**Background**

Club pilots want an electric radio-controlled model helicopter of the 600 class, with collective pitch, for sport and aerobatic flying. We will sell it as a kit, about 300 a year. Buyers supply main blades and canopy. They fly from grass, in dry weather, upright and inverted.

**Goals**

- Main rotor speed of 2,200 rpm, from 37 V and 1,500 W.
- Main blade pitch of at least 9 degrees each way.
- With the motor stopped in the air, main and tail rotor keep turning together, so that the pilot can land under control.
- Flight packs changed in the field without tools.

**Constraints**

- Mass: 3.43 kg with packs, without main blades and canopy; never above 4.8 kg ready to fly. Allow 430 g for blades and canopy.
- Transport, main blades off and rotors turned to suit: within 1,300 x 350 x 520 mm.
- Manoeuvres at 3 g. Hard landings at ten times the weight, spread over the landing gear.
- Main blades: 600 mm from bolt to tip, 55 mm chord, 140 g each, centre of mass 300 mm from the bolt, root 14 mm thick with a 4 mm hole.
- Packs: two in series, each five cells, 18.5 V, 4 Ah, 305 x 44 x 17 mm and 475 g.
- Servos: four of standard size, case 40 x 20 mm, screw holes on 48 x 10 mm. They run on 6 V, give 0.4 N m in steady use and 0.8 N m at stall, and draw 2 A each at stall.
- Radio: seven-channel receiver, 38 x 24 x 16 mm, and a gyro, 27 x 24 x 18 mm, that steadies yaw only.

# The design

**What the rotor asks for**

At 2,200 rpm the rotor turns at 230 rad/s, so 1,500 W is about 6.5 N m at the mast. The blades set the other large load. Their centre of mass runs at a radius of 375 mm if the bolt sits 75 mm out, so each pulls 0.14 x 230² x 0.375 = 2.8 kN. I design the head for 3 kN. At the 4.8 kg limit, a 3 g pull-up puts 141 N of lift through the mast, and a tenfold landing puts 471 N on the gear.

**Where the packs go**

The packs are the heaviest pieces and weigh 950 g together. Side by side they are 88 mm wide; stacked they are 44 x 34 mm. I stack them in a box under the nose, centred 146 mm ahead of the mast. There they balance 172 g at the tail shaft (950 x 146.5 / 807). Final balance must be checked on the finished machine.

One frame of constant width would be simple, but a width that takes the packs makes every bearing block and shaft support long. I use two frames: the upper one 32 mm wide inside, for the shafts' bearings and the servos, and the lower one 60 mm, for packs, radio and motor mount. All side plates are 2 mm phenolic laminate, routed, which suits 300 sets a year and leaves holes and windows free. The lower frame hangs on two ties behind the mast and a post ahead of the motor.

The packs slide in from the nose between foam pads, up to a padded angle, and one hook-and-loop strap shuts the nose.

**From motor to mast**

Direct drive would need a motor of 6.5 N m. A 46 mm outrunner of 410 rpm/V gives 0.0233 N m/A, so 0.93 N m at 40 A. One gear stage of 15:96 turns that into 6.0 N m, and the controller's 77 A into 11.5 N m. Unloaded speed is 410 x 37 x 15/96 = 2,370 rpm. A pinion of 14 teeth would give 7% more torque but only 2,212 rpm, which falls below 2,200 with load.

Freshly charged packs give 42 V: at 410 x 42 x 15/96 = 2,691 rpm unloaded the blades would pull 4.2 kN, more than the head is designed for. The controller therefore has a governor, set to 2,200 rpm.

Module 1 puts the shafts 55.5 mm apart. At peak the tooth force is 11.5 / 0.048 = 240 N. A pinion hanging on the motor alone would lever its bearings, so a steel extension shaft runs on through the pinion into a third bearing block. That block slides 1 mm each way from the middle of its slots to set the backlash, and the motor floats until its shaft is centred. The main gear is acetal and runs dry. With a form factor of 0.44 its teeth see 28 MPa at 40 A and 54 MPa at peak; acetal yields at about 65 MPa and stands roughly 30 MPa in long fatigue.

For landings without power, a roller clutch of 17 N m sits in the main gear's hub. The tail gear is screwed to the sleeve inside the clutch, and the sleeve is bolted to the mast, so the tail always turns with the rotor. The mast is a 10 mm tube of 42CrMo4 with a 7 mm bore, at 78 MPa in torsion at peak and roughly four times that at the edge of a cross hole, about a third of this steel's yield point when quenched and tempered. Its M3 cross bolts carry 1,150 N at each shear plane, 229 MPa in the thread. Lift goes through the sleeve into the lower flanged bearing, and weight and inverted lift go through a collar into the upper one; each flange bears on its block, so neither relies on a press fit.

**Turning the tail rotor**

A torque tube would need a bevel pair at each end and bearings along the boom. A toothed belt makes the quarter turn by itself. It carries about 0.4 N m, which is 52 N on 16 teeth of 3 mm pitch. Gears of 88:20 drive the tail at 4.4 times rotor speed, 9,680 rpm.

The belt's outer corners run 9.0 mm from the boom's axis. A 20 mm tube with a 0.5 mm wall would leave them 0.5 mm; the 22 mm tube leaves 1.5 mm. At peak torque the tail pushes sideways with 11.5 / 0.807 = 14 N. That bends the boom to 52 MPa at the rear clamp, neglecting the carbon struts that brace it.

The tail shaft stands 807 mm behind the mast. The main blades' tips reach 675 mm, their rear corners about 1 mm more, and the tail blades come forward to 677 mm. In plan the rotors all but touch, and 46 mm of height separates the main rotor's plane from the tail blades' tips. A drooping blade swings about the head, which stands 176 mm above the tail shaft and so √(807² + 176²) = 826 mm from it. That leaves 826 - 676 - 130 = 20 mm between the rotors at any droop.

**Steadying and steering the rotor**

The gyro steadies yaw only, so roll and pitch need a mechanical damper. I use a flybar with paddles, 700 mm over the tips, and mix its motion with the swashplate's on small levers at the blade grips.

Three servos lift the swashplate at 120 degrees. For 15 degrees of servo, the 28 mm levers rise 7.2 mm. The mixing arm passes on 16/25 of that, 4.6 mm, at 26.3 mm from the blade's axis: 10 degrees of pitch. At that pitch a blade tries to flatten with about 0.14 x 0.055² / 12 x 230² x 0.17 = 0.32 N m. Both blades together ask 16 N at the swashplate; three servos in steady use give 3 x 0.4 / 0.028 = 43 N. Air loads come on top and need a flight test.

The tail servo pushes a long rod to a bell crank and a slider on the tail shaft. An 11.5 mm horn at 25 degrees moves the slider 4.9 mm, which is 26 degrees at the 11 mm horns of the tail grips. It gives 35 N in steady use; the blades' demand is to be tested.

Each main grip, of 7075, has two radial bearings and a thrust bearing. The pull ends in an M4 screw in the spindle, at 3,000 / 8.78 = 342 MPa. The blade bolt is a shouldered M4 of class 12.9, at about 120 MPa in double shear.

**Making 300 a year**

Spacers, shafts, swashplate rings and grips are turned, and the last two milled after that. Blocks and levers are milled, with side holes drilled in jigs. Landing struts, boom clamps, paddles and tail blades are moulded in glass-filled nylon: they need ribs or curved skins, and they take draft. Motor, radio, bearings, belt, ball links and screws are bought.

**Leads**

The pack leads and main plugs hang under the frame, in 12 AWG. Four servos at stall draw 8 A, so a regulator board for 6 V and 8 A sits behind the packs, fed through a 3 A fuse. Servo leads run along the plates, and those beside the motor are tied clear of it. No lead crosses a turning joint.

**Closing it up**

Each frame is built on its right plate and closed with the left one. The upper frame goes on the lower, then backlash is set and the motor tightened through a window in the floor. The landing gear follows. The endless belt needs both pulleys open at one end: the tail case closes after it, and the elevator servo goes in after that, through a longer window in the left plate. Sliding the boom aft tensions the belt. Levers, swashplate and head follow. A new belt means opening the tail case, loosening the boom and its struts, and taking out the elevator servo.

**Check against the brief**

- Speed: to be tested under load. At 2,200 rpm the motor turns at 2,200 x 96/15 = 14,080 rpm, which takes 14,080 / 410 = 34.3 V of the 37 V. The other 2.7 V allow 0.067 ohm in packs, motor, controller and leads together at 40 A; the run under load must show that they stay below it, and that the torque is enough.
- Power: met, the motor is rated for 1,500 W; at 37 V that is 40.5 A, and the controller passes 77 A.
- Blade pitch: met, 10 degrees each way against 9, which also serves inverted flight.
- Power-off landing: met by layout; both rotors stay coupled.
- Packs without tools: met; strap and plugs open by hand.
- Mass without blades and canopy: missed. I estimate 3.92 kg, 14% over. Question to the buyer: will that do, or must 490 g come out of the frames, drive and landing gear, at a higher price?
- Mass ready to fly: 4.35 kg by that estimate, only 9% under the 4.8 kg limit, so not shown until a finished machine is weighed.
- Transport: met, 1,178 x 307 x 470 mm against 1,300 x 350 x 520, with the flybar fore and aft and the tail rotor upright.
- 3 g: to be tested.
- Landing: the feet stand 58 mm ahead of the mast and 75 mm behind it, so each front one takes 471 x 75 / 133 / 2 = 133 N, against an estimated 150 N; to be tested.
- Grass: open; the main plugs hang 21 mm above the ground and must be tied higher if the landing test brings them down.
- Blades, packs, servos and radio: all fit nominally, the packs 44 mm wide in 60, receiver and gyro 52 in 59, servo holes on 48 x 10. The grips' slots, 14 mm like the blade roots, still need a plus tolerance.

Weak spots still to be closed before release: the main gear's teeth at peak current, which need a wider face or a lower current limit; the pinion's single set screw, which has to hold 1.8 N m at peak and needs a second one; the boom, which bends about 9 mm sideways at peak if the struts gave no help, so their share has to be worked out; and the rotors' near contact in plan, where a drooping blade has 20 mm to spare until the boom is lengthened. Unplugging the packs is the only way to isolate the supply.

Next come:

1. A run under load at the governed speed.
2. The buyer's answer on mass. Where the 490 g could come out has still to be worked out, and the model that follows has no such cuts.
3. The open tests: mass ready to fly, servo loads in flight, 3 g and hard landings.

All three hold up release, as do the weak spots above.

design.py (build123d, millimetres) builds the pieces and their assembly, and ends with product, the parts list, where each made piece names the folder of its shop programs. Its other words: bodies: what moves as one, the first standing still; joins: how the copies of a body hold; joints: a tree, each at 0 in the pose drawn; stops: copies that meet at the end of a range; loops: pins that close a linkage; couples: gears, screws, belts and cables; cables: drawn only; order: each copy with the way it comes from, and how far; show: about six seconds of the product at work; yearly: how many are made in a year; spec: the ratings, loads, sizes and flows of such a product; drives: what moves each axis; balances: it walks, flies, swims or balances; tolerances: datums, sizes and fits that matter, by piece. Part 1 of 4:

FILE: design.py
"""Electric RC helicopter of the 600 class, with flybar head and belt-driven tail; canopy and main blades are off.

The mast stands on x = y = 0, the nose points to -x and the left side to -y. Side outlines are (x, z).
"""
import math

from build123d import *


# ---------------------------------------------------------------- fits and threads
LEAD = 0.3                       # lead-in chamfer of seats and shaft ends
PLAY = 0.04                      # comes off every shaft that runs or slides
SEAT = 0.01                      # interference of a ball bearing's outer ring
BOND = 0.05                      # play of seats that are bonded with retaining compound
PITCH = {2: 0.4, 2.5: 0.45, 3: 0.5, 4: 0.7}
CLEAR = {2: 2.2, 2.5: 2.8, 3: 3.3, 4: 4.4}
LOCATING = 3.1                   # M3 holes that set a bearing block's place
SINK_D = 6.8                     # countersink for ISO 10642 M3
TAP_DEPTH = 7                    # blind M3 holes of the frame
PIN_D, PIN_FIT = 2, 0.02         # ISO 2338 m6 pins, and how far under size their holes are reamed
PIN_HOLE = PIN_D - PIN_FIT

# ---------------------------------------------------------------- bearings: bore, outside, width, flange diameter, flange thickness
MAST_BEARING = (10, 19, 5, 21, 1)            # F6800
PINION_BEARING = (6, 19, 6, 22, 1.5)         # F626
SHAFT_BEARING = (5, 10, 4, 11.6, 0.8)        # MF105
PIVOT_BEARING = (3, 6, 2.5, 7.2, 0.6)        # MF63
GRIP_BEARING = (8, 16, 5)                    # 688, and the thrust bearing F8-16M
SWASH_BEARING = (20, 32, 7)                  # 6804
SLIDER_BEARING = (7, 11, 3)                  # MR117
TAIL_GRIP_BEARING = (6, 12, 4)               # MR126
TAIL_THRUST_W = 4.5                          # F6-12M: 1.6 kN static, against 1 kN from a blade and its grip
CLUTCH = (14, 20, 16)                        # HF1416 roller clutch, 17 N m
CLUTCH_FIT = 0.03                            # its seat is R7, as for light metal
LOW_HUB_BEARING = (15, 21, 4)                # 6702 under the clutch
TOP_HUB_BEARING = (12, 18, 4)                # 6701 over it
PLATE_SEAT = SHAFT_BEARING[1] + 0.03         # reamed in the laminate; the bearing is bonded
PIVOT_SEAT = PIVOT_BEARING[1] - SEAT
SWASH_BALL = (10, 19, 9, 6, 16)              # GE10: bore, outside, ball width, ring width, ball

# ---------------------------------------------------------------- frames
SHEET = 2
UPPER_IN, LOWER_IN = 16, 30                  # half the length of the cross members
UPPER_OUT, LOWER_OUT = UPPER_IN + SHEET, LOWER_IN + SHEET
WASHER_D, WASHER_H, WASHER_FLOOR, WASHER_SEAT = 9.6, 4, 1.2, 5.8
MEMBER_D = 6
FLAT_MEMBER_D, MEMBER_FLAT, TRAY_SCREW_Y = 6.5, 2.5, 15
BLOCK_L, BLOCK_BOLT, BLOCK_H, COUNTER_BLOCK_H = 27, 10, 8, 6
PINION_X, COUNTER_X = -55.5, 54
MESH_TRAVEL = 2                              # of the motor and the pinion's block in their slots, to set the backlash
TOP_BLOCK_Z, LOW_BLOCK_Z = 315, 265
COUNTER_BLOCK_Z = (227.5, 262)
UPPER_MEMBERS = [(-160, 275), (-146, 219), (-97, 230), (-89, 290)]
FRAME_TIES = [(61, 215.5), (95, 236)]        # where the lower frame hangs on the upper one
SPIGOT_D = 5                                 # of the spacers there, in the lower plates
POST_X, POST_TOP_Z, POST_BAR = -89.5, 256, 8
CANOPY_POST, CANOPY_POST_L = (-124, 288), 30
GUIDE_BOLTS, GUIDE_BASE_H = [(27, 310.5), (38, 310.5)], 7
GUIDE_X, GUIDE_TOP, GUIDE_SCREW_Y, GUIDE_SCREW_Z = 32, 388, 4, 319
BOOM_Z, BOOM_D, BOOM_WALL, BOOM_FROM, BOOM_TO = 277, 22, 0.5, 80, 780
CLAMP_X, CLAMP_BOLT, CLAMP_L, CLAMP_GAP = (97, 163), 14, 11, 0.3
UPPER_OUTLINE = [(-167, 277), (-96, 303), (-46, 303), (-15, 320), (17, 320), (43, 315), (125, 299), (170, 297), (170, 226), (152, 226), (152, 246.5),
                 (110, 246.5), (110, 226), (98, 229), (65, 209.5), (56, 209), (37, 220), (37, 231), (48, 231), (48, 256.5), (18, 260.5), (-8, 260.5),
                 (-49, 256), (-83, 249), (-94, 246), (-91, 226), (-150, 212)]
LOWER_TOP, LOWER_BOTTOM, NOSE_X = 177, 87, -300
LOWER_OUTLINE = [(NOSE_X, 97), (NOSE_X, 161), (-272, 161), (-272, LOWER_TOP), (30, LOWER_TOP), (57, 221), (97, 242), (102, 236), (77, 162), (69, LOWER_BOTTOM),
                 (-235, LOWER_BOTTOM), (-235, 97)]
LOWER_WINDOWS = [[(50, 183), (66, 183), (74, 207), (65, 207)], [(44, 167), (65, 167), (56, 110), (20, 110)], [(-5, 160), (32, 165), (9, 112), (-5, 112)],
                 [(-43, 138), (-27, 159), (-11, 138), (-27, 117)], [(-79, 138), (-63, 159), (-47, 138), (-63, 117)],
                 [(-57, 111), (-45, 129), (-33, 111)], [(-93, 112), (-82, 130), (-69, 112)], [(-93, 157), (-70, 157), (-83, 143)]]
STRAP_SLOTS, STRAP_SLOT_Z = [-100 - 36 * k for k in range(5)], 162
RADIO_MEMBERS = [(x, 171.5) for x in (-101, -179, -260)]
GYRO_MEMBERS = [(-286, 155.5)]
CONTROLLER_MEMBERS = [(37, 176), (73, 176)]
FLOOR_MEMBERS = [(x, 94.5) for x in (-215, -158, -100, 4)]
BOOM_STRUT_FOOT = (65, 113)
NOSE_MEMBER = (-291, 143)
LOWER_MEMBERS = [(83, 214), NOSE_MEMBER]
ANGLE, ANGLE_WALL, ANGLE_FROM, ANGLE_TO = 12, 1.5, -235, 66
ANGLE_SECTION = [(0, 0), (ANGLE, 0), (ANGLE, ANGLE_WALL), (ANGLE_WALL, ANGLE_WALL), (ANGLE_WALL, ANGLE), (0, ANGLE)]
MOUNT_BOLTS, MOUNT_Z, MOUNT_H = (-78.5, -48.5, -18.5), 166, 6
MOTOR_PLATE_T, MOTOR_PLATE_BOLTS = 3, [(-27, 0), (25, -18), (25, 18)]      # from the motor's axis
MOTOR_SLOT_W, MOTOR_WASHER = 5, (4.3, 9, 0.8)
PAD_T = 2

# ---------------------------------------------------------------- landing gear
LEG_X, LEG_SWEEP, LEG_W, LEG_DEPTH, LEG_TOP, LEG_BOLT_Y = (-77, 56), 19, 21, 8.5, 81, 39.5
LEG_WALL, LEG_RIB, LEG_RIB_TO = 2.5, 3.5, 80      # top, ribs, and how far out the middle rib runs: a foot bears 150 N
LEG_BEND_R, FOOT_D, FOOT_L, FOOT_BORE = 70, 15, 28, (4.6, 4.75)
FOOT_BOSS = 3.2                              # gives the set screw two diameters of thread
SKID_Y, SKID_Z, SKID_D, SKID_WALL = 143, 10, 9, 0.8
SKID_REAR, SKID_STRAIGHT, SKID_BEND, SKID_BEND_R, SKID_TIP = 194, 360, 30, 40, 30
STOP_X, STOP_L, PLUG_L = (-98, 115), 20, 7

# ---------------------------------------------------------------- main drive
MODULE, BACKLASH = 1, 0.08
PINION_TEETH, MAIN_TEETH, SHIFT = 15, 96, 0.3
TAIL_TEETH, COUNTER_TEETH = 88, 20
MOTOR_Z = MOUNT_Z + MOUNT_H / 2 + MOTOR_PLATE_T
MOTOR_D, MOTOR_H, MOTOR_PCD, BELL_PCD = 46, 49, 30, 19
EXTENSION_D, EXTENSION_L, EXTENSION_FLANGE = 6, 56, 4
PINION_Z, PINION_HUB, PINION_FACE = 234, 6, 12
MAIN_GEAR_Z, MAIN_FACE, MAIN_WEB = 241, 10, 3
TAIL_GEAR_Z, TAIL_FACE, TAIL_WEB = 232, 8, 2.7
GEAR_RIM, HUB_FLANGE_T, SLEEVE_FLANGE_T = 5.5, 4, 3
HUB_Z, FREEWHEEL_L = 235, 24.3
MAIN_PCD, HUB_D, HUB_FLANGE_D = 37, 28, 43
TAIL_PCD, SLEEVE_PILOT_D, SLEEVE_FLANGE_D, SLEEVE_BOSS_D = 25, 17, 31, 15
TAIL_GEAR_HOLES = (6, 54, 18)                # count, circle and size of the holes that lighten its web
MAST_D, MAST_FROM, MAST_TO, MAST_BOLT_Z = 10, 220.5, 415, (225, 408)
MAST_BORE = 7
SHIM_T, COLLAR_D, COLLAR_H = 0.5, 17, 7
SHAFT_D, COUNTERSHAFT_FROM, COUNTERSHAFT_TO, COUNTER_PIN_Z = 5, 224.5, 283.5, 254.5
PULLEY_TEETH, PULLEY_D, PULLEY_FLANGE_D, PULLEY_GAP, PULLEY_HUB_D = 16, 14.5, 20, 7, 9      # for a 3M belt
PULLEY_MID, PULLEY_PIN, PULLEY_GROOVE = 12.2, 4, 1.9            # from the hub's end to the belt's middle, and to the pin
PULLEY_L = PULLEY_MID + PULLEY_GAP / 2 + 1
BELT_W, BELT_T = 6, 1.2

# ---------------------------------------------------------------- controls
BALL_D, BALL_OFF, STUD_L = 4.8, 4, 4         # ball stud: ball, its centre above the face, thread
EYE_D, EYE_T, EYE_MOUTH, LINK_L, LINK_D = 7.4, 2.6, 4.5, 22, 4.8
ROD_D, ROD_THREAD, ROD_THREAD_L, ROD_SHORT = 2.3, 2.5, 11, 12.5      # a rod ends ROD_SHORT from the ball's centre
PIVOT_T, PIVOT_SPACER = 3.7, 1               # every small lever is 0.1 thinner than the room between its bearings' flanges
PIVOT_RING_D, PIVOT_SHIM = 4.2, 0.5          # spacer and shim touch the inner rings only
PIVOT_IN = PIVOT_SPACER + PIVOT_BEARING[4]   # from the face that carries a pivot to the lever
SERVO_L, SERVO_W, SERVO_SHAFT, SERVO_HOLES, SERVO_LUG = 40, 20, 10, (48, 10), 2.5      # standard servo case
SERVO_TOP, SERVO_BOTTOM, HORN_Z, HORN_T, HORN_R, HORN_LONG_R = 7, -29.5, 14, 3, 13, 16
RUDDER_R, SERVO_SEAMS = 11.5, (-5.5, -24.5)  # the horn's inner holes; where the case's three shells meet
SERVO_RIBS = (5, 2.8, 1.4)                   # count, pitch and width of the grooves round the tail servo
NUT_PLATE_T = 3
CROSS_X, CROSS_Z, CROSS_HALF, LEVER_R, SERVO_TILT = -9, 289, 28, 28, 14
INNER_ARM_Y, INNER_ARM_HUB, OUTER_ARM_Y, OUTER_ARM_T, OUTER_ARM_HUB = -6, 9.1, 19.3, 3.2, 7.2
COLLECTIVE, CYCLIC, RUDDER = 15, 10, 25      # servo degrees for 10 of blade pitch, 7.6 of swashplate tilt and 26 of tail pitch
SERVO_RANGE = COLLECTIVE + CYCLIC            # both at once; the transmitter keeps each within its own limit
ALONG = Vector(math.cos(math.radians(SERVO_TILT)), 0, math.sin(math.radians(SERVO_TILT)))       # the way of the push-pull rods
ACROSS = Vector(-ALONG.Z, 0, ALONG.X)
X, Y, Z = Vector(1, 0, 0), Vector(0, 1, 0), Vector(0, 0, 1)
CROSS = Vector(CROSS_X, 0, CROSS_Z)
SERVOS = {"left servo": Plane(CROSS - ALONG * 113 + ACROSS * 4 - Y * UPPER_IN, ACROSS, -Y),     # on the lugs, z along the output shaft
          "right servo": Plane(CROSS - ALONG * 134 + ACROSS * 4 + Y * UPPER_IN, ACROSS, Y),
          "elevator servo": Plane((56.5, UPPER_IN, 294.5), X, Y),
          "tail servo": Plane((121, UPPER_OUT, BOOM_Z - 41), -X, -Y)}

# ---------------------------------------------------------------- swashplate and head; x lies along the spindle, y along the flybar
HEAD_TURN = 47
SWASH_Z, SWASH_R, SWASH_ARMS, INNER_R, SWASH_LUG_W = 351, 37, (180, -60, 60), 22, 8
SWASH_SEAT_Z, GUIDE_PIN_D, GUIDE_PIN_L, GUIDE_LUG_R = -6, 3, 14, 30.5
WASHOUT_Z, WASHOUT_PIVOT, WASHOUT_HALF, WASHOUT_H, WASHOUT_END, WASHOUT_NOSE = 372, 8, 7.5, 10, 21, 4
WASHOUT_RISE = 3.5                           # the base stands so much higher above its pivots, to stay on the pins
PHASE_Z, PHASE_H, PHASE_PIN, PHASE_PIN_L = 390, 7, (8, 4), 30
FLYBAR_Z, FLYBAR_D, FLYBAR_L, FLYBAR_THREAD, TEETER = 427, 3, 512, 25, 15
PADDLE_R, PADDLE_L, PADDLE_CHORD, PADDLE_T = 235, 115, 50, 5
PADDLE_AXIS, PADDLE_TAP = 0.35, 22           # the flybar lies at this part of the chord, near the centre of mass
SPINDLE_Z, SPINDLE_D, SPINDLE_TAP, HUB_HALF, HUB_TOP, HUB_FROM, NECK = 453, 8, 11, 17, 463, 399, (15, 16)
DAMPER_D, DAMPER_CORD, SPINDLE_SPACER = 11.4, 2, 1.5
GRIP_FROM, GRIP_LIP, GRIP_D, GRIP_FORK_D, GRIP_FLAT = HUB_HALF + SPINDLE_SPACER, 38, 24, 26, 11
GRIP_STACK = GRIP_LIP + 2 * GRIP_BEARING[2] + SPINDLE_SPACER
BLADE_ROOT, BLADE_BOLT_X, GRIP_END_R, GRIP_CHEEK = 14, 75, 9, 5        # takes 600 to 640 mm blades with 14 mm roots
BLADE_BOLT_L, BLADE_BOLT_PLAIN = 30, 23      # its plain shank runs through both cheeks
PITCH_ARM_T, PITCH_ARM_BOLTS, MIXER_X, MIXER_BALLS = 6, (27.5, 34.5), 3, (9, -16)
SEESAW_HALF, SEESAW_EAR, SEESAW_BALL_X, SEESAW_H = 18, 22, 9.5, 9
FRAME_IN, FRAME_WALL, FRAME_H, FRAME_NOSE = (18, 33), 4, 7, 44
BUTTON_H = 7
SPINDLE_WASHER = (4.3, 12, 1.6)              # DIN 7349; it carries a blade's 3 kN

# ---------------------------------------------------------------- tail
TAIL_X, TAIL_ROTOR_Y, CASE_IN = 807, 55, 13
CASE_OUT = CASE_IN + SHEET
BOOM_END_L, BOOM_END_H, CASE_BOLT_X, CASE_BOLT_Z, CASE_MEMBER_X, LOCK_X = 24, 28, 768, 11, 822, 762
BOOM_SEAT, PINCH_Z, PINCH_LUG, PINCH_SLIT = BOOM_D + 0.1, -14, 3.5, 2      # the boom end's split clamp, under the boom
TAIL_SHAFT_FROM, TAIL_SHAFT_TO = -17, 61
SLIDER_Y, RING_D, RING_W, RING_BOSS, YOKE_PIN_Y, YOKE_T = 30, 14, 7, 13.5, 39, 3
SLIDER_FROM, SLIDER_TO, LINK_BUSH_D = -8, 13.5, 3      # the sleeve's ends, from the ring's middle
TAIL_LEVER_R, TAIL_MOUNT_T, TAIL_MOUNT_BOLT = 18, 5, 3.5
TAIL_LEVER_Z = BOOM_Z - RING_BOSS - BALL_OFF
TAIL_BALL_R, TAIL_TRIM, TAIL_GRIP_FROM, TAIL_GRIP_LIP, TAIL_BOLT_R, TAIL_GRIP_TO = 11, 8, 7, 20, 44, 50
TAIL_GAP, TAIL_FORK_W, TAIL_ROOT, TAIL_BLADE_L, TAIL_CHORD = 12.4, 16.4, 5, 85, 28
TAIL_BARREL_R, TAIL_FORK_R, TAIL_WASHER = 7.3, 9.5, (3.2, 9, 1)      # the washer is DIN 7349
FIN_X, STABILISER_X, FIN_BOLT, SADDLE_H, SADDLE_L, SADDLE_HALF = 722, 573, 14.5, 13, 8, 18.5
FIN_OUTLINE = [(-48, 4), (-22, 31), (4, 52), (47, 61), (48, 42), (31, 17), (33, -19), (80, -150), (42, -154), (-27, -34)]
STABILISER_OUTLINE = [(-20, 0), (25, 85), (53, 85), (30, 0), (53, -85), (25, -85)]
STRUT_D, STRUT_HEAD, STRUT_TONGUE, STRUT_END_L, STRUT_SEAT, BRIDGE_X = 5, (-6.5, -8), 3, 38, 12.5, 250
STRUT_BORE, STRUT_L = 3, 500                 # stock carbon tube
GUIDES_X, GUIDE_EYE_R, ROD_GUIDE_W = (312, 508, 657), 27, 5

# ---------------------------------------------------------------- supply and radio
PACK, PACK_X = (305, 44, 17), -146.5                                    # inside the battery box
FLOOR_FROM, FLOOR_TO, FLOOR_WINDOW_W, FLOOR_WINDOW_R = NOSE_X + 2, 65, 31, 6
FLOOR_WINDOWS = [(-253, 56), (-186.5, 43), (-129, 44), (-52, 84)]       # middle and length; a driver reaches the motor's screws through the last
PACK_PAD_T, PACK_PAD_ENDS, PACK_PAD_R, PACK_PAD_HOLE_D = 5, (-287, -6), 3, 7
PACK_PAD_HOLES = [(x, s * TRAY_SCREW_Y) for x, _ in FLOOR_MEMBERS[:-1] for s in (-1, 1)]
PACK_STOP, PACK_STOP_W, STOP_PAD_T = (16, 40), 38, 3                    # foot and upright of the angle behind the packs
SIDE_PAD, SIDE_PAD_X, ROOF_PAD_L, ROOF_PADS_X, FOAM_W = 125, -162, 50, (-222, -135), 20
STRAP_W, STRAP_T, STRAP_SLOT = 20, 1.2, (-290.5, 3.4)
BOARD, BOARD_HOLES, BOARD_T, BOARD_X = (52, 44), (44, 36), 1.6, 38
BOARD_IN, BOARD_OUT = (19.5, 0, 2.5), (-19.5, 0, 3.96)                  # its two sockets and their pitch: JST XH and VH
SERVO_PLUG, PLUG_SEAT, SOCKET_PITCH = (14, 2.5, 8), 6, 3.1               # three-pin plug of 2.54 pitch, and how deep it sits
SERVO_CORE, FEED_LEAD, RADIO_LEAD, POWER_LEAD = 1.1, 1.4, 2.4, 4.6       # over the insulation: 26, 22, 16 and 12 AWG
TIE_X, TIE_Z, TIE_TOP = (-80, -30), LOWER_TOP - 3.5, LOWER_TOP + 9.5    # cable ties keep the leads off the motor
PACK_PLUG, PACK_PLUG_AT, PACK_POLES = (40, 10, 21), (20, 9, 32), 11      # XT90
FEED_PLUG, FEED_PLUG_AT = (4, 6.5, 20), (104, 0, 56)
FUSE, FUSE_X = (22, 8, 14), 108

# ================================================================ features that many pieces share
SUB = Mode.SUBTRACT
ON_BASE = (Align.CENTER, Align.CENTER, Align.MIN)


def half_section(points):
    """A closed half section (r, z), to revolve about Z."""
    with BuildSketch(Plane.XZ) as sketch:
        with BuildLine():
            Polyline(*points, close=True)
        make_face()
    return sketch.sketch


def ring_section(bore, outside, start, end, lead=0.0):
    """The half section of a rod or ring, with a lead-in at both ends: of the bore if it has one, else outside."""
    r, big = bore / 2, outside / 2
    if not lead:
        return half_section([(r, start), (big, start), (big, end), (r, end)])
    if bore:
        return half_section([(r + lead, start), (big, start), (big, end), (r + lead, end), (r, end - lead), (r, start + lead)])
    return half_section([(0, start), (big - lead, start), (big, start + lead), (big, end - lead), (big - lead, end), (0, end)])


def outline(points, radius=0.0, plane=Plane.XY, inside=None):
    """A flat polygon with round corners. inside: another radius for its hollow corners, if its points run anticlockwise."""
    hollow = [b for a, b, c in zip([points[-1], *points], points, [*points[1:], points[0]]) if (Vector(b) - Vector(a)).cross(Vector(c) - Vector(b)).Z < 0]
    with BuildSketch(plane) as sketch:
        with BuildLine():
            Polyline(*points, close=True)
        make_face()
        if inside:
            fillet([v for v in sketch.vertices() if any((Vector(v) - Vector(p)).length < 0.01 for p in hollow)], inside)
        if radius:
            fillet([v for v in sketch.vertices() if any((Vector(v) - Vector(p)).length < 0.01 for p in points)], radius)
    return sketch.sketch


def arm(hub_r, tips, plane=Plane.XY, root=0.0):
    """A hub at the origin with arms that taper to round tips (x, y, radius); root rounds the corners between arms."""
    with BuildSketch(plane) as sketch:
        Circle(hub_r)
        for x, y, r in tips:
            way, lean = math.atan2(y, x), math.acos((hub_r - r) / math.hypot(x, y))
            (ax, ay), (bx, by) = [(math.cos(way + a), math.sin(way + a)) for a in (-lean, lean)]
            Polygon((hub_r * ax, hub_r * ay), (x + r * ax, y + r * ay), (x + r * bx, y + r * by), (hub_r * bx, hub_r * by), align=None)
            with Locations((x, y)):
                Circle(r)
        if root:
            fillet([v for v in sketch.vertices() if hub_r + 0.5 < Vector(v).length < 2 * hub_r], root)
    return sketch.sketch


def hole(d, at, way, depth, lead=0.0, far_lead=0.0):
    """A plain hole from the point at along way, with chamfers at its mouths."""
    r = d / 2
    mouth = [(r + lead, 0), (r, lead)] if lead else [(r, 0)]
    end = [(r, depth - far_lead), (r + far_lead, depth)] if far_lead else [(r, depth)]
    place = Plane(at, z_dir=way)
    revolve(place * half_section([(0, 0), *mouth, *end, (0, depth)]), Axis(at, way), mode=SUB)


def tapped(d, at, way, depth):
    """A blind tapped hole: the thread, two pitches of core hole and the drill's point."""
    core, drilled = (d - PITCH[d]) / 2, depth + 2 * PITCH[d]
    section = half_section([(0, 0), (d / 2, 0), (d / 2, depth), (core, depth), (core, drilled), (0, drilled + 0.6 * core)])
    revolve(Plane(at, z_dir=way) * section, Axis(at, way), mode=SUB)


def flat(at, way, size, along=Z):
    """Cuts a flat whose middle is at, facing way; size is its length and width."""
    with Locations(Plane(at, along, way)):
        Box(*size, 10, align=ON_BASE, mode=SUB)


def ring_of(count, diameter, start=0.0):
    return [(diameter / 2 * math.cos(a), diameter / 2 * math.sin(a)) for a in (math.radians(start + 360 * k / count) for k in range(count))]


def teeth(count, shift=0.0, plane=Plane.XY):
    """An involute spur gear of 20 degrees, with a tooth on +x."""
    angle = math.radians(20)
    pitch = MODULE * count / 2
    base, tip, root = pitch * math.cos(angle), pitch + MODULE * (1 + shift), pitch - MODULE * (1.25 - shift)
    involute = lambda r: math.tan(a := math.acos(min(base / r, 1))) - a
    half = lambda r: (MODULE * (math.pi / 2 + 2 * shift * math.tan(angle)) - BACKLASH) / (2 * pitch) + involute(pitch) - involute(r)
    point = lambda r, a: (r * math.cos(a), r * math.sin(a))
    foot, step = max(base, root), 2 * math.pi / count
    flank = (foot, (2 * foot + tip) / 3, tip)
    edges = []
    for k in range(count):
        rise, fall = [[point(r, k * step + s * half(r)) for r in flank] for s in (-1, 1)]
        gap = [point(root, k * step + half(foot)), point(root, (k + 1) * step - half(foot))]
        links = [fall[0], *gap, point(foot, (k + 1) * step - half(foot))] if foot > root else gap
        edges += [Edge.make_three_point_arc(*rise), Edge.make_line(rise[2], fall[2]), Edge.make_three_point_arc(*fall[::-1])]
        edges += [Edge.make_line(a, b) for a, b in zip(links, links[1:])]
    return plane * Face(Wire(edges))


def aerofoil(chord, thickness, nose, plane):
    """A symmetric blade section with its nose at x = nose, its mass well forward, and a blunt trailing edge toward -x."""
    edge = 0.4
    with BuildSketch(plane) as sketch:
        with BuildLine():
            for s in (1, -1):
                Bezier(*((nose - x * chord, s * y * thickness) for x, y in ((0, 0), (0, 0.5), (0.3, 0.8), (0.45, 0.25))), (nose - chord, s * edge))
            Line((nose - chord, edge), (nose - chord, -edge))
        make_face()
    return sketch.sketch


def ball_seat(at, way=Z):
    """The socket of a snap-on ball link."""
    with Locations(Plane(at, z_dir=way)):
        Sphere(BALL_D / 2 + 0.03, mode=SUB)
        Cylinder(EYE_MOUTH / 2, 8, mode=SUB)


def servo_holes(plane):
    return [plane.from_local_coords((-SERVO_SHAFT + i * SERVO_HOLES[0] / 2, j * SERVO_HOLES[1] / 2, 0)) for i in (-1, 1) for j in (-1, 1)]


def side(point):
    return point.X, point.Z


def block_bolts(x, z):
    return [(x - BLOCK_BOLT, z), (x + BLOCK_BOLT, z)]


MAST_BLOCKS = [(0, TOP_BLOCK_Z), (0, LOW_BLOCK_Z), (PINION_X, LOW_BLOCK_Z)]
MAST_BOLTS, PINION_BOLTS = [p for block in MAST_BLOCKS[:2] for p in block_bolts(*block)], block_bolts(*MAST_BLOCKS[2])
COUNTER_BOLTS = [p for z in COUNTER_BLOCK_Z for p in block_bolts(COUNTER_X, z)]
SPACING_BOLTS = [*GUIDE_BOLTS, *UPPER_MEMBERS, (POST_X, POST_TOP_Z)]
CLAMP_BOLTS = [(x, BOOM_Z + s * CLAMP_BOLT) for x in CLAMP_X for s in (-1, 1)]
MOUNT_SCREWS = [(x, MOUNT_Z) for x in MOUNT_BOLTS]
LOWER_BOLTS = [*RADIO_MEMBERS, *GYRO_MEMBERS, *CONTROLLER_MEMBERS, *LOWER_MEMBERS, *MOUNT_SCREWS]
BOARD_BOLTS = [(i * BOARD_HOLES[0] / 2, j * BOARD_HOLES[1] / 2) for i in (-1, 1) for j in (-1, 1)]
FLOOR_TOP, RADIO_TOP, CONTROLLER_TOP = (members[0][1] + MEMBER_FLAT + SHEET for members in (FLOOR_MEMBERS, RADIO_MEMBERS, CONTROLLER_MEMBERS))
PACK_Z, PACK_FRONT, PACK_REAR = FLOOR_TOP + PACK_PAD_T, PACK_X - PACK[0] / 2, PACK_X + PACK[0] / 2
PACK_TOP, PACK_STOP_X = PACK_Z + 2 * PACK[2], PACK_REAR + STOP_PAD_T + ANGLE_WALL
STRUT_FOOT = Vector(BOOM_STRUT_FOOT[0], LOWER_OUT + STRUT_TONGUE / 2, BOOM_STRUT_FOOT[1])
STRUT_TOP = Vector(STABILISER_X + STRUT_HEAD[0], SADDLE_HALF + STRUT_TONGUE / 2, BOOM_Z + STRUT_HEAD[1])
STRUT_WAY = (STRUT_TOP - STRUT_FOOT).normalized()
STRUT_TOE = math.degrees(math.asin(-STRUT_WAY.Y))          # the struts close in toward the tail
BRIDGE = STRUT_FOOT + STRUT_WAY * ((BRIDGE_X - STRUT_FOOT.X) / STRUT_WAY.X)


# ================================================================ frames
def bonded_seat(at):
    """The seat of a flanged shaft bearing in a plate."""
    hole(PLATE_SEAT, at, Z, SHEET, 0.2, 0.2)


def make_upper_side_plate():
    front = (SERVOS["left servo"].origin + SERVOS["right servo"].origin) / 2 - ACROSS * SERVO_SHAFT
    rear = SERVOS["elevator servo"].origin - X * SERVO_SHAFT
    with BuildPart() as plate:
        with BuildSketch():
            add(outline(UPPER_OUTLINE, 2.5))
            with Locations(side(front)):
                RectangleRounded(2 * SERVO_W + 2.2, SERVO_L + 1.2, 1.6, rotation=SERVO_TILT, mode=SUB)
            with Locations(side(rear)):
                RectangleRounded(SERVO_L + 1.2, SERVO_W + 1.2, 1.6, mode=SUB)
            with Locations((PINION_X, 280)):
                RectangleRounded(23, 15, 6, mode=SUB)
            with Locations((sum(CLAMP_X) / 2, BOOM_Z)):
                RectangleRounded(50, 17, 2, mode=SUB)
            with Locations(*MAST_BOLTS, *COUNTER_BOLTS):
                Circle(LOCATING / 2, mode=SUB)
            with Locations(*PINION_BOLTS):
                SlotCenterToCenter(MESH_TRAVEL, CLEAR[3], mode=SUB)
            with Locations(*SPACING_BOLTS, *FRAME_TIES, *CLAMP_BOLTS, CANOPY_POST):
                Circle(CLEAR[3] / 2, mode=SUB)
            with Locations(*(side(p) for plane in SERVOS.values() for p in servo_holes(plane))):
                Circle(CLEAR[2.5] / 2, mode=SUB)
        extrude(amount=SHEET)
        bonded_seat((CROSS_X, CROSS_Z, 0))
    return plate.part


def make_left_upper_side_plate():
    """The elevator servo goes in through its longer window, lugs and all, once the belt is on."""
    rear, length = SERVOS["elevator servo"].origin - X * SERVO_SHAFT, SERVO_HOLES[0] + 7.2
    with BuildPart() as plate:
        add(make_upper_side_plate())
        with BuildSketch():
            with Locations(side(rear)):
                RectangleRounded(length, SERVO_W + 1.2, 1.6)
            with Locations(side(rear + X * length / 2)), GridLocations(0, SERVO_HOLES[1], 1, 2):
                SlotOverall(10, 4)
        extrude(amount=SHEET, mode=SUB)
    return plate.part


def make_lower_side_plate():
    with BuildPart() as plate:
        with BuildSketch():
            add(outline(LOWER_OUTLINE, 3))
            for window in LOWER_WINDOWS:
                add(outline(window, 2), mode=SUB)
            with Locations(*((x, STRAP_SLOT_Z) for x in STRAP_SLOTS)):
                SlotOverall(27, 3.4, mode=SUB)
            with Locations(*LOWER_BOLTS, *FLOOR_MEMBERS, BOOM_STRUT_FOOT, *((x, TIE_Z) for x in TIE_X)):
                Circle(CLEAR[3] / 2, mode=SUB)
            with Locations(*FRAME_TIES):
                Circle(SPIGOT_D / 2, mode=SUB)
        extrude(amount=SHEET)
    return plate.part


def tray(start, end, width, members, more=()):
    """A shelf between the lower plates, screwed to the flats of its cross members."""
    with BuildPart() as shelf:
        with BuildSketch():
            with Locations(((start + end) / 2, 0)):
                RectangleRounded(end - start, width, 3)
            with Locations(*((x, s * TRAY_SCREW_Y) for x, _ in members for s in (-1, 1)), *more):
                Circle(CLEAR[3] / 2, mode=SUB)
        extrude(amount=SHEET)
    return shelf.part


def floor_windows(windows):
    with BuildSketch() as sketch:
        for x, length in windows:
            with Locations((x, 0)):
                RectangleRounded(length, FLOOR_WINDOW_W, FLOOR_WINDOW_R)
    return sketch.sketch


def make_radio_tray():
    return tray(-272, -95, 2 * LOWER_IN - 1, RADIO_MEMBERS)


def make_gyro_plate():
    return tray(NOSE_X, -268, 2 * LOWER_IN - 1, GYRO_MEMBERS)


def make_controller_tray():
    return tray(26, 84, 2 * LOWER_IN - 1, CONTROLLER_MEMBERS)


def make_battery_floor():
    with BuildPart() as floor:
        add(tray(FLOOR_FROM, FLOOR_TO, PACK[1], FLOOR_MEMBERS, [(BOARD_X + x, y) for x, y in BOARD_BOLTS]))
        with BuildSketch():
            add(floor_windows([*FLOOR_WINDOWS, (BOARD_X, 32)]))
            with Locations((STRAP_SLOT[0], 0)):
                SlotCenterToCenter(STRAP_W, STRAP_SLOT[1], rotation=90)
        extrude(amount=SHEET, mode=SUB)
    return floor.part


def make_pack_pad():
    """Foam under most of the packs' length; it stands higher than the floor's screws."""
    with BuildPart() as pad:
        with BuildSketch():
            with Locations((sum(PACK_PAD_ENDS) / 2, 0)):
                RectangleRounded(PACK_PAD_ENDS[1] - PACK_PAD_ENDS[0], PACK[1], PACK_PAD_R)
            add(floor_windows(FLOOR_WINDOWS), mode=SUB)
            with Locations(*PACK_PAD_HOLES):
                Circle(PACK_PAD_HOLE_D / 2, mode=SUB)
        extrude(amount=PACK_PAD_T)
    return pad.part


def ramp(length, height, lead):
    """A foam block with its back on the x axis; the packs run on to its slope from -x."""
    with BuildPart() as pad:
        extrude(outline([(-length / 2, 0), (length / 2, 0), (length / 2, height), (lead - length / 2, height), (-length / 2, height - 5)]), FOAM_W)
    return pad.part


def make_side_pad():
    return ramp(SIDE_PAD, LOWER_IN - PACK[1] / 2 + 0.2, 15)


def make_roof_pad():
    return ramp(ROOF_PAD_L, RADIO_TOP - SHEET - PACK_TOP + 0.3, 12)


def make_pack_stop():
    """An angle with its heel on Y; the foot lies under the packs."""
    (foot, upright), wall = PACK_STOP, ANGLE_WALL
    with BuildPart() as stop:
        extrude(outline([(0, 0), (foot, 0), (foot, wall), (wall, wall), (wall, upright), (0, upright)], plane=Plane.XZ), PACK_STOP_W / 2, both=True)
        for s in (-1, 1):
            hole(CLEAR[3], (PACK_STOP_X - FLOOR_MEMBERS[-1][0], s * TRAY_SCREW_Y, wall), -Z, wall)
    return stop.part


def make_finishing_washer():
    bore, seat = CLEAR[3] / 2, WASHER_SEAT / 2
    with BuildPart() as washer:
        revolve(half_section([(bore, 0), (WASHER_D / 2, 0), (WASHER_D / 2, 1), (3.6, WASHER_H), (seat, WASHER_H), (seat, WASHER_FLOOR), (bore, WASHER_FLOOR)]), Axis.Z)
    return washer.part


def standoff(d, length):
    """A round bar along Z, tapped M3 at both ends."""
    with BuildPart() as bar:
        revolve(ring_section(0, d, 0, length, LEAD), Axis.Z)
        tapped(3, (0, 0, 0), Z, TAP_DEPTH)
        tapped(3, (0, 0, length), -Z, TAP_DEPTH)
    return bar.part


def spacer(bore, outside, length):
    with BuildPart() as ring:
        revolve(ring_section(bore, outside, 0, length), Axis.Z)
    return ring.part


def make_upper_cross_member():
    return standoff(MEMBER_D, 2 * UPPER_IN)


def make_lower_cross_member():
    return standoff(MEMBER_D, 2 * LOWER_IN)


def half_round_blank():
    return standoff(FLAT_MEMBER_D, 2 * LOWER_IN)


def make_half_round_member():
    with BuildPart() as bar:
        add(half_round_blank())
        flat((MEMBER_FLAT, 0, LOWER_IN), X, (2 * LOWER_IN, FLAT_MEMBER_D))
        for s in (-1, 1):
            hole(3, (MEMBER_FLAT, 0, LOWER_IN + s * TRAY_SCREW_Y), -X, FLAT_MEMBER_D)
    return bar.part


def make_frame_spacer():
    """From the upper plate; its spigot is bonded in the lower one."""
    bore, r, spigot, length = CLEAR[3] / 2, 5, (SPIGOT_D - 0.1) / 2, LOWER_IN - UPPER_OUT
    with BuildPart() as ring:
        revolve(half_section([(bore, 0), (r - 0.8, 0), (r, 0.8), (r, length), (spigot, length), (spigot, length + 1.5), (spigot - LEAD, length + 1.8), (bore, length + 1.8)]), Axis.Z)
    return ring.part


def make_frame_post():
    return standoff(MEMBER_D, POST_TOP_Z - POST_BAR / 2 - MOTOR_Z)


def make_post_bar():
    with BuildPart() as bar:
        Box(POST_BAR, 2 * UPPER_IN, POST_BAR)
        hole(CLEAR[3], Z * POST_BAR / 2, -Z, POST_BAR)
        for s in (-1, 1):
            tapped(3, Y * s * UPPER_IN, Y * -s, TAP_DEPTH)
    return bar.part


def make_canopy_post():
    return standoff(MEMBER_D, CANOPY_POST_L)


def make_frame_angle():
    """Its heel lies on X; the upright leg goes on the side plate."""
    with BuildPart() as angle:
        extrude(outline(ANGLE_SECTION, plane=Plane.YZ.offset(ANGLE_FROM)), ANGLE_TO - ANGLE_FROM, dir=X)
        for x, z in FLOOR_MEMBERS:
            hole(CLEAR[3], (x, ANGLE_WALL, z - LOWER_BOTTOM), -Y, ANGLE_WALL)
        for x in LEG_X:
            hole(CLEAR[3], (x, LEG_BOLT_Y - LOWER_OUT, ANGLE_WALL), -Z, ANGLE_WALL)
    return angle.part


def make_left_frame_angle():
    with BuildPart() as angle:
        add(make_frame_angle())
        mirror(about=Plane.XZ, mode=Mode.REPLACE)
    return angle.part


def make_bearing_block():
    with BuildPart() as block:
        with BuildSketch() as plan:
            Rectangle(BLOCK_L, 2 * UPPER_IN)
            with GridLocations(0, 2 * UPPER_IN, 1, 2):
                RectangleRounded(13, 7, 2.6, mode=SUB)
            with GridLocations(BLOCK_L, 0, 2, 1):
                Rectangle(6, 18, mode=SUB)
            Circle(12.4)
            fillet([v for v in plan.vertices() if abs(v.X) < BLOCK_L / 2 - 1 and abs(v.Y) < 10], 1.6)
        extrude(amount=BLOCK_H / 2, both=True)
        hole(MAST_BEARING[1] - SEAT, Z * BLOCK_H / 2, -Z, BLOCK_H, LEAD)
        for x, _ in block_bolts(0, 0):
            for s in (-1, 1):
                tapped(3, (x, s * UPPER_IN, 0), Y * -s, TAP_DEPTH)
    return block.part


def make_countershaft_block():
    with BuildPart() as block:
        with BuildSketch():
            RectangleRounded(BLOCK_L, 2 * UPPER_IN, 1)
            with GridLocations(0, 2 * UPPER_IN, 1, 2):
                RectangleRounded(13, 16, 5.5, mode=SUB)
            with GridLocations(19, 9, 2, 2):
                Circle(CLEAR[3] / 2, mode=SUB)
        extrude(amount=COUNTER_BLOCK_H / 2, both=True)
        hole(SHAFT_BEARING[1] - SEAT, Z * COUNTER_BLOCK_H / 2, -Z, COUNTER_BLOCK_H, LEAD)
        for x, _ in block_bolts(0, 0):
            for s in (-1, 1):
                tapped(3, (x, s * UPPER_IN, 0), Y * -s, TAP_DEPTH)
    return block.part


def make_motor_mount():
    half = [(-38, -5), (-27, -12), (-27, -LOWER_IN), (41, -LOWER_IN)]
    with BuildPart() as mount:
        with BuildSketch():
            add(outline([*half, *((x, -y) for x, y in half[::-1])], 2.5, inside=5.5))
            Circle(21, mode=SUB)
            with Locations((31.5, 0)):
                RectangleRounded(13, 26, 5.5, mode=SUB)
            with Locations(*(((a + b) / 2 - PINION_X, s * LOWER_IN) for a, b in zip(MOUNT_BOLTS, MOUNT_BOLTS[1:]) for s in (-1, 1))):
                RectangleRounded(22, 13, 5.5, mode=SUB)
            with Locations(*MOTOR_PLATE_BOLTS):
                Circle(4 / 2, mode=SUB)
            with Locations((POST_X - PINION_X, 0)):
                Circle(CLEAR[3] / 2, mode=SUB)
        extrude(amount=MOUNT_H / 2, both=True)
        for x in MOUNT_BOLTS:
            for s in (-1, 1):
                tapped(3, (x - PINION_X, s * LOWER_IN, 0), Y * -s, TAP_DEPTH)
    return mount.part


def make_motor_plate():
    with BuildPart() as plate:
        with BuildSketch():
            with Locations((-3, 0)):
                RectangleRounded(72, 54, 8)
            Circle(7, mode=SUB)
            with Locations(*MOTOR_PLATE_BOLTS):
                Circle(CLEAR[4] / 2, mode=SUB)
            with Locations(*ring_of(4, MOTOR_PCD, 45)):      # the motor floats in these until the pinion's bearing has centred its shaft
                SlotCenterToCenter(MESH_TRAVEL, MOTOR_SLOT_W, mode=SUB)
            with Locations((POST_X - PINION_X, 0)):
                Circle(CLEAR[3] / 2, mode=SUB)
        extrude(amount=MOTOR_PLATE_T)
    return plate.part


def make_guide_base():
    """Built round the foot of the guide's front face."""
    level, upstand = GUIDE_BOLTS[0][1], 9
    with BuildPart() as base:
        with Locations((0.5, 0, 0)):
            Box(2 * upstand + 1, 2 * UPPER_IN, GUIDE_BASE_H)
        with Locations((-upstand / 2, 0, 0)):
            Box(upstand, 16, GUIDE_SCREW_Z - level + 3.5, align=ON_BASE)
        for s in (-1, 1):
            hole(3, (0, s * GUIDE_SCREW_Y, GUIDE_SCREW_Z - level), -X, upstand)
            for x, _ in GUIDE_BOLTS:
                tapped(3, (x - GUIDE_X, s * UPPER_IN, 0), Y * -s, TAP_DEPTH)
    return base.part


def make_swash_guide():
    """Flat, with its screw holes on the origin's line."""
    foot, top = GUIDE_BOLTS[0][1] + GUIDE_BASE_H / 2 - GUIDE_SCREW_Z, GUIDE_TOP - GUIDE_SCREW_Z
    with BuildPart() as guide:
        with BuildSketch():
            add(outline([(-8, foot), (8, foot), (8, 12), (5.5, top), (-5.5, top), (-8, 12)], 3))
            with Locations((0, (top + 4) / 2)):
                SlotOverall(top - 14, GUIDE_PIN_D + 0.1, rotation=90, mode=SUB)
            with GridLocations(2 * GUIDE_SCREW_Y, 0, 2, 1):
                Circle(CLEAR[3] / 2, mode=SUB)
        extrude(amount=SHEET)
    return guide.part


def make_servo_nut_plate():
    with BuildPart() as plate:
        with BuildSketch():
            SlotCenterToCenter(SERVO_HOLES[1], 7, rotation=90)
            with GridLocations(0, SERVO_HOLES[1], 1, 2):
                Circle(2.5 / 2, mode=SUB)
        extrude(amount=NUT_PLATE_T)
    return plate.part


def boom_seat():
    """The room for the boom in a clamp, along X, with a lead-in at both ends."""
    r, half = BOOM_D / 2, CLAMP_L / 2
    mouth = [(r, half - 1), (r + 1, half), (r + 1, 2 * half), (0, 2 * half)]
    with BuildPart() as seat:
        revolve(Plane.YZ * half_section([*mouth, *((x, -z) for x, z in mouth[::-1])]), Axis.X)
    return seat.part


def make_boom_clamp():
    """One half, pulled along Z; the boom lies along X."""
    with BuildPart() as clamp:
        with BuildSketch(Plane.XY.offset(CLAMP_GAP)):
            RectangleRounded(CLAMP_L, 40, 2)
        with BuildSketch(Plane.XY.offset(UPPER_IN)):
            RectangleRounded(CLAMP_L - 0.6, 36, 2)
        loft()
        with BuildPart(mode=SUB):
            with BuildSketch(Plane.XY.offset(UPPER_IN)):
                RectangleRounded(CLAMP_L - 5, 21, 1)
            extrude(amount=-10, taper=1)
            Cylinder(BOOM_D / 2 + 2.4, CLAMP_L, rotation=(0, 90, 0), mode=SUB)
        add(boom_seat(), mode=SUB)
        with GridLocations(0, 2 * CLAMP_BOLT, 1, 2):
            Cone(1.6, 1.8, UPPER_IN, align=ON_BASE, mode=SUB)
    return clamp.part


# ================================================================ landing gear
def leg_line(drop):
    """Points of the strut's arch in (y, z), drop under its top face: end of the flat, middle and end of the bend, foot."""
    fall, radius = math.radians(45), LEG_BEND_R - drop
    under = LEG_BEND_R - LEG_DEPTH
    centre_z = LEG_TOP - LEG_BEND_R
    centre_y = SKID_Y - FOOT_D / 2 - 2 * under * math.sin(fall) - (centre_z - SKID_Z)
    arc = [(centre_y + radius * math.sin(a), centre_z + radius * math.cos(a)) for a in (0, fall / 2, fall)]
    return [*arc, (arc[2][0] + arc[2][1] - SKID_Z, SKID_Z)]


def arch(drop, floor=SKID_Z):
    """All that lies under that line of the arch, seen from the front."""
    start, middle, end, foot = leg_line(drop)
    with BuildSketch(Plane.YZ) as sketch:
        with BuildLine():
            for s in (1, -1):
                ThreePointArc(*((s * y, z) for y, z in (start, middle, end)))
                Line((s * end[0], end[1]), (s * (foot[0] + SKID_Z - floor), floor))
            Line((-start[0], start[1]), start)
            Line((-foot[0] - SKID_Z + floor, floor), (foot[0] + SKID_Z - floor, floor))
        make_face()
    return sketch.sketch


def swept_plan(width, reach, draft=1):
    """The strut from above, drafted toward the top: the legs sweep aft from the flat middle."""
    knee = leg_line(0)[0][0]
    spine = [(LEG_SWEEP * (reach - knee) / (SKID_Y - knee), -reach), (0, -knee), (0, knee), (LEG_SWEEP * (reach - knee) / (SKID_Y - knee), reach)]
    level = lambda z, w: outline([*((x + w / 2, y) for x, y in spine), *((x - w / 2, y) for x, y in spine[::-1])], plane=Plane.XY.offset(z))
    with BuildPart() as prism:
        loft([level(0, width + draft), level(LEG_TOP + 1, width - draft)], ruled=True)
    return prism.part


def landing_strut_moulding():
    """A moulded arch."""
    with BuildPart() as strut:
        extrude(arch(0), 50, both=True)
        extrude(arch(LEG_DEPTH), 50, both=True, mode=SUB)
        add(swept_plan(LEG_W, SKID_Y + 5), mode=Mode.INTERSECT)
        with BuildPart(mode=SUB):
            extrude(arch(LEG_WALL), 50, both=True)
            add(swept_plan(LEG_W - 2 * LEG_RIB, SKID_Y + 5), mode=Mode.INTERSECT)
            end = SKID_Y - FOOT_D / 2 - 0.3
            extrude(outline([(-end, 0), (end, 0), (end - 2, LEG_TOP), (2 - end, LEG_TOP)], plane=Plane.YZ), 50, both=True, mode=Mode.INTERSECT)
            with BuildPart(mode=SUB):
                extrude(outline([(2 - LEG_RIB_TO, 0), (LEG_RIB_TO - 2, 0), (LEG_RIB_TO, LEG_TOP), (-LEG_RIB_TO, LEG_TOP)], plane=Plane.YZ), 50, both=True)
                add(swept_plan(LEG_RIB - 0.5, SKID_Y + 5, draft=-1), mode=Mode.INTERSECT)
            with Locations(*((0, s * LEG_BOLT_Y, LEG_TOP - LEG_DEPTH) for s in (-1, 1))):
                Cone(4, 4.3, LEG_DEPTH, align=ON_BASE, mode=SUB)
        with Locations(*((LEG_SWEEP, s * SKID_Y, SKID_Z) for s in (-1, 1))):
            Cylinder(FOOT_D / 2, FOOT_L, rotation=(0, 90, 0))
            for s in (-1, 1):
                Cone(*FOOT_BORE, FOOT_L / 2, rotation=(0, 90 * s, 0), align=ON_BASE, mode=SUB)
        for s in (-1, 1):
            with Locations(Plane((LEG_SWEEP, s * (SKID_Y + FOOT_D / 2 - 2), SKID_Z), z_dir=Y * s)):
                Cone(4, 3, FOOT_BOSS + 2, align=ON_BASE)
            hole(CLEAR[3], (0, s * LEG_BOLT_Y, LEG_TOP), -Z, LEG_DEPTH)
    return strut.part


def make_landing_strut():
    with BuildPart() as strut:
        add(landing_strut_moulding())
        for s in (-1, 1):
            hole(3, (LEG_SWEEP, s * (SKID_Y + FOOT_D / 2 + FOOT_BOSS), SKID_Z), Y * -s, FOOT_D / 2 + FOOT_BOSS)
    return strut.part


def skid_path():
    """From the rear end forward."""
    bend = math.radians(SKID_BEND)
    with BuildLine(Plane.XZ) as path:
        Line((0, 0), (-SKID_STRAIGHT, 0))
        JernArc((-SKID_STRAIGHT, 0), (-1, 0), SKID_BEND_R, -SKID_BEND)
        PolarLine((-SKID_STRAIGHT - SKID_BEND_R * math.sin(bend), SKID_BEND_R * (1 - math.cos(bend))), SKID_TIP, 180 - SKID_BEND)
    return path.wire()


def make_skid():
    with BuildPart() as skid:
        with BuildSketch(Plane.YZ):
            Circle(SKID_D / 2)
            Circle(SKID_D / 2 - SKID_WALL, mode=SUB)
        sweep(path=skid_path())
    return skid.part


def make_skid_plug():
    r = SKID_D / 2 - SKID_WALL - 0.1
    with BuildPart() as plug:
        revolve(half_section([(0, -PLUG_L), (r - 0.5, -PLUG_L), (r, 0.5 - PLUG_L), (r, 0), (SKID_D / 2, 0), (SKID_D / 2, 1), (SKID_D / 2 - 1.2, 2.2), (0, 2.2)]), Axis.Z)
    return plug.part


def make_skid_stop():
    bore = 0.97 * SKID_D / 2
    with BuildPart() as stop:
        revolve(half_section([(bore, -STOP_L / 2), (7.5, -STOP_L / 2), (SKID_Z - 0.2, -4), (SKID_Z, 0), (SKID_Z - 0.2, 4), (7.5, STOP_L / 2), (bore, STOP_L / 2)]), Axis.Z)
    return stop.part


def make_strut_spacer():
    return spacer(CLEAR[3], 8, LOWER_BOTTOM - LEG_TOP)


# ================================================================ main drive
def extension_shaft_blank():
    r = (EXTENSION_D - PLAY) / 2
    with BuildPart() as shaft:
        revolve(half_section([(0, 0), (13.5, 0), (13.5, EXTENSION_FLANGE), (4.5, EXTENSION_FLANGE), (r, EXTENSION_FLANGE + 1.5), (r, EXTENSION_L - LEAD),
                              (r - LEAD, EXTENSION_L), (0, EXTENSION_L)]), Axis.Z)
        hole(8, (0, 0, 0), Z, 2, LEAD)      # on the pilot of the motor's bell
    return shaft.part


def make_extension_shaft():
    with BuildPart() as shaft:
        add(extension_shaft_blank())
        for x, y in ring_of(4, BELL_PCD, 45):
            hole(CLEAR[3], (x, y, 0), Z, EXTENSION_FLANGE)
        flat((EXTENSION_D / 2 - 0.5, 0, PINION_Z + PINION_HUB / 2 - MOTOR_Z - MOTOR_H), X, (6, 6))
    return shaft.part


def tip_r(count, shift=0.0):
    return MODULE * (count / 2 + 1 + shift)


def pinion_blank():
    top = PINION_HUB + PINION_FACE
    with BuildPart() as pinion:
        revolve(half_section([(0, 0), (6, 0), (6, PINION_HUB), (tip_r(PINION_TEETH, SHIFT), PINION_HUB), (tip_r(PINION_TEETH, SHIFT), top), (0, top)]), Axis.Z)
        hole(EXTENSION_D, (0, 0, 0), Z, top, LEAD)
    return pinion.part


def make_pinion():
    with BuildPart() as pinion:
        extrude(teeth(PINION_TEETH, SHIFT, Plane.XY.offset(PINION_HUB)), PINION_FACE, dir=Z)
        Cylinder(6, PINION_HUB, align=ON_BASE)
        hole(EXTENSION_D, (0, 0, 0), Z, PINION_HUB + PINION_FACE, LEAD)
        hole(3, (6, 0, PINION_HUB / 2), -X, 6)
    return pinion.part


def wheel_hollow(tip, face, web, bore):
    """The bore and the recess of a gear wheel whose flat side lies on z = 0."""
    return half_section([(0, 0), (bore / 2 + LEAD, 0), (bore / 2, LEAD), (bore / 2, web), (tip - GEAR_RIM, web), (tip - GEAR_RIM, face), (0, face)])


def wheel_blank(tip, face, web, bore):
    with BuildPart() as wheel:
        Cylinder(tip, face, align=ON_BASE)
        revolve(wheel_hollow(tip, face, web, bore), Axis.Z, mode=SUB)
    return wheel.part


def gear_wheel(count, shift, face, web, bore):
    with BuildPart() as wheel:
        extrude(teeth(count, shift), face, dir=Z)
        revolve(wheel_hollow(tip_r(count, shift), face, web, bore), Axis.Z, mode=SUB)
    return wheel.part


def make_main_gear():
    with BuildPart() as wheel:
        add(gear_wheel(MAIN_TEETH, -SHIFT, MAIN_FACE, MAIN_WEB, HUB_D))
        with Locations(Plane((0, 0, 0), X, -Z)), PolarLocations(MAIN_PCD / 2, 4, 45):
            CounterSinkHole(CLEAR[3] / 2, SINK_D / 2, MAIN_WEB, 90)
    return wheel.part

def make_tail_drive_gear():
    count, circle, size = TAIL_GEAR_HOLES
    with BuildPart() as wheel:
        add(gear_wheel(TAIL_TEETH, 0, TAIL_FACE, TAIL_WEB, SLEEVE_PILOT_D))
        with Locations((0, 0, TAIL_WEB)), PolarLocations(TAIL_PCD / 2, 4, 45):
            CounterSinkHole(CLEAR[3] / 2, SINK_D / 2, TAIL_WEB, 90)
        with PolarLocations(circle / 2, count):
            Cylinder(size / 2, TAIL_WEB, align=ON_BASE, mode=SUB)
    return wheel.part


HUB_FLANGE_Z = MAIN_GEAR_Z + MAIN_FACE - MAIN_WEB - HUB_FLANGE_T - HUB_Z       # from the hub's lower end
TOP_HUB_SEAT = FREEWHEEL_L - TOP_HUB_BEARING[2]


def freewheel_hub_blank():
    """The clutch is pressed up to a shoulder, between two ball bearings that carry the gear."""
    r, under, over = (HUB_D - PLAY) / 2, HUB_FLANGE_Z, HUB_FLANGE_Z + HUB_FLANGE_T
    with BuildPart() as hub:
        revolve(half_section([(0, 0), (r, 0), (r, under), (HUB_FLANGE_D / 2, under), (HUB_FLANGE_D / 2, over), (r, over), (r, FREEWHEEL_L - 0.5), (r - 0.5, FREEWHEEL_L),
                              (0, FREEWHEEL_L)]), Axis.Z)
        hole(LOW_HUB_BEARING[1] - SEAT, (0, 0, 0), Z, LOW_HUB_BEARING[2], LEAD)
        hole(CLUTCH[1] - CLUTCH_FIT, (0, 0, 0), Z, TOP_HUB_SEAT)
        hole(TOP_HUB_BEARING[1] - SEAT, Z * FREEWHEEL_L, -Z, TOP_HUB_BEARING[2], LEAD)
    return hub.part


def make_freewheel_hub():
    with BuildPart() as hub:
        add(freewheel_hub_blank())
        for x, y in ring_of(4, MAIN_PCD, 45):
            hole(3, (x, y, HUB_FLANGE_Z), Z, HUB_FLANGE_T)
    return hub.part


SLEEVE_TOP = LOW_BLOCK_Z - BLOCK_H / 2 - MAST_BEARING[4] - SHIM_T
SLEEVE_STEPS = [z - MAST_FROM for z in (HUB_Z, HUB_Z + LOW_HUB_BEARING[2], HUB_Z + TOP_HUB_SEAT, SLEEVE_TOP)]
SLEEVE_SEATS = list(zip((LOW_HUB_BEARING[0], CLUTCH[0], TOP_HUB_BEARING[0]), SLEEVE_STEPS, SLEEVE_STEPS[1:]))      # diameter, from, to


def freewheel_sleeve_blank(stock=0.0):
    """From the mast's lower end; stock is left on the clutch's race, the bearings' seats and in the bore for grinding."""
    boss, pilot, over = SLEEVE_BOSS_D / 2, (SLEEVE_PILOT_D - PLAY) / 2, TAIL_GEAR_Z - MAST_FROM
    (low, race, top), (a, b, c, d), lead = [seat[0] / 2 + stock for seat in SLEEVE_SEATS], SLEEVE_STEPS, LEAD + stock
    seats = [(low, a), (low, b - low + race), (race, b), (race, c - lead), (race - lead, c), (top, c), (top, d - lead), (top - lead, d)]
    with BuildPart() as sleeve:
        revolve(half_section([(0, 0), (boss - 0.5, 0), (boss, 0.5), (boss, over - SLEEVE_FLANGE_T), (SLEEVE_FLANGE_D / 2, over - SLEEVE_FLANGE_T), (SLEEVE_FLANGE_D / 2, over),
                              (pilot, over), (pilot, a), *seats, (0, d)]), Axis.Z)
        hole(MAST_D - 2 * stock, (0, 0, 0), Z, d, lead)
    return sleeve.part


def make_freewheel_sleeve():
    with BuildPart() as sleeve:
        add(freewheel_sleeve_blank())
        for x, y in ring_of(4, TAIL_PCD, 45):
            hole(3, (x, y, TAIL_GEAR_Z - MAST_FROM), -Z, SLEEVE_FLANGE_T)
        hole(3.1, (0, SLEEVE_BOSS_D / 2, MAST_BOLT_Z[0] - MAST_FROM), -Y, SLEEVE_BOSS_D)
    return sleeve.part


def shaft_blank(d, length):
    with BuildPart() as shaft:
        revolve(ring_section(0, d - PLAY, 0, length, LEAD), Axis.Z)
    return shaft.part


def mast_blank():
    with BuildPart() as tube:
        add(shaft_blank(MAST_D, MAST_TO - MAST_FROM))
        hole(MAST_BORE, (0, 0, 0), Z, MAST_TO - MAST_FROM)
    return tube.part


def make_mast():
    with BuildPart() as mast:
        add(mast_blank())
        for z in MAST_BOLT_Z:
            hole(3.1, (0, MAST_D / 2, z - MAST_FROM), -Y, MAST_D)
    return mast.part


COLLAR_SCREWS = (45, 135)


def collar_blank():
    with BuildPart() as collar:
        revolve(half_section([(0, 0), (6.3, 0), (6.3, 0.5), (COLLAR_D / 2, 0.5), (COLLAR_D / 2, COLLAR_H - 0.5), (COLLAR_D / 2 - 0.5, COLLAR_H), (0, COLLAR_H)]), Axis.Z)
        hole(MAST_D, (0, 0, 0), Z, COLLAR_H, LEAD)
    return collar.part


def radial(angle):
    return Vector(math.cos(math.radians(angle)), math.sin(math.radians(angle)), 0)


def make_mast_collar():
    with BuildPart() as collar:
        add(collar_blank())
        for angle in COLLAR_SCREWS:
            hole(3, radial(angle) * COLLAR_D / 2 + Z * COLLAR_H / 2, -radial(angle), COLLAR_D / 2)
    return collar.part


PULLEY_Z = BOOM_Z - PULLEY_MID


def countershaft_blank():
    clip = PULLEY_Z + PULLEY_L - COUNTERSHAFT_FROM
    with BuildPart() as shaft:
        add(shaft_blank(SHAFT_D, COUNTERSHAFT_TO - COUNTERSHAFT_FROM))
        revolve(ring_section(4, SHAFT_D, clip, clip + 0.8), Axis.Z, mode=SUB)      # for the E-clip DIN 6799-4
    return shaft.part


def make_countershaft():
    with BuildPart() as shaft:
        add(countershaft_blank())
        for z in (COUNTER_PIN_Z, PULLEY_Z + PULLEY_PIN):
            hole(PIN_HOLE, (SHAFT_D / 2, 0, z - COUNTERSHAFT_FROM), -X, SHAFT_D)
    return shaft.part


COUNTER_GEAR_Z = COUNTER_BLOCK_Z[0] + COUNTER_BLOCK_H / 2 + SHAFT_BEARING[4]
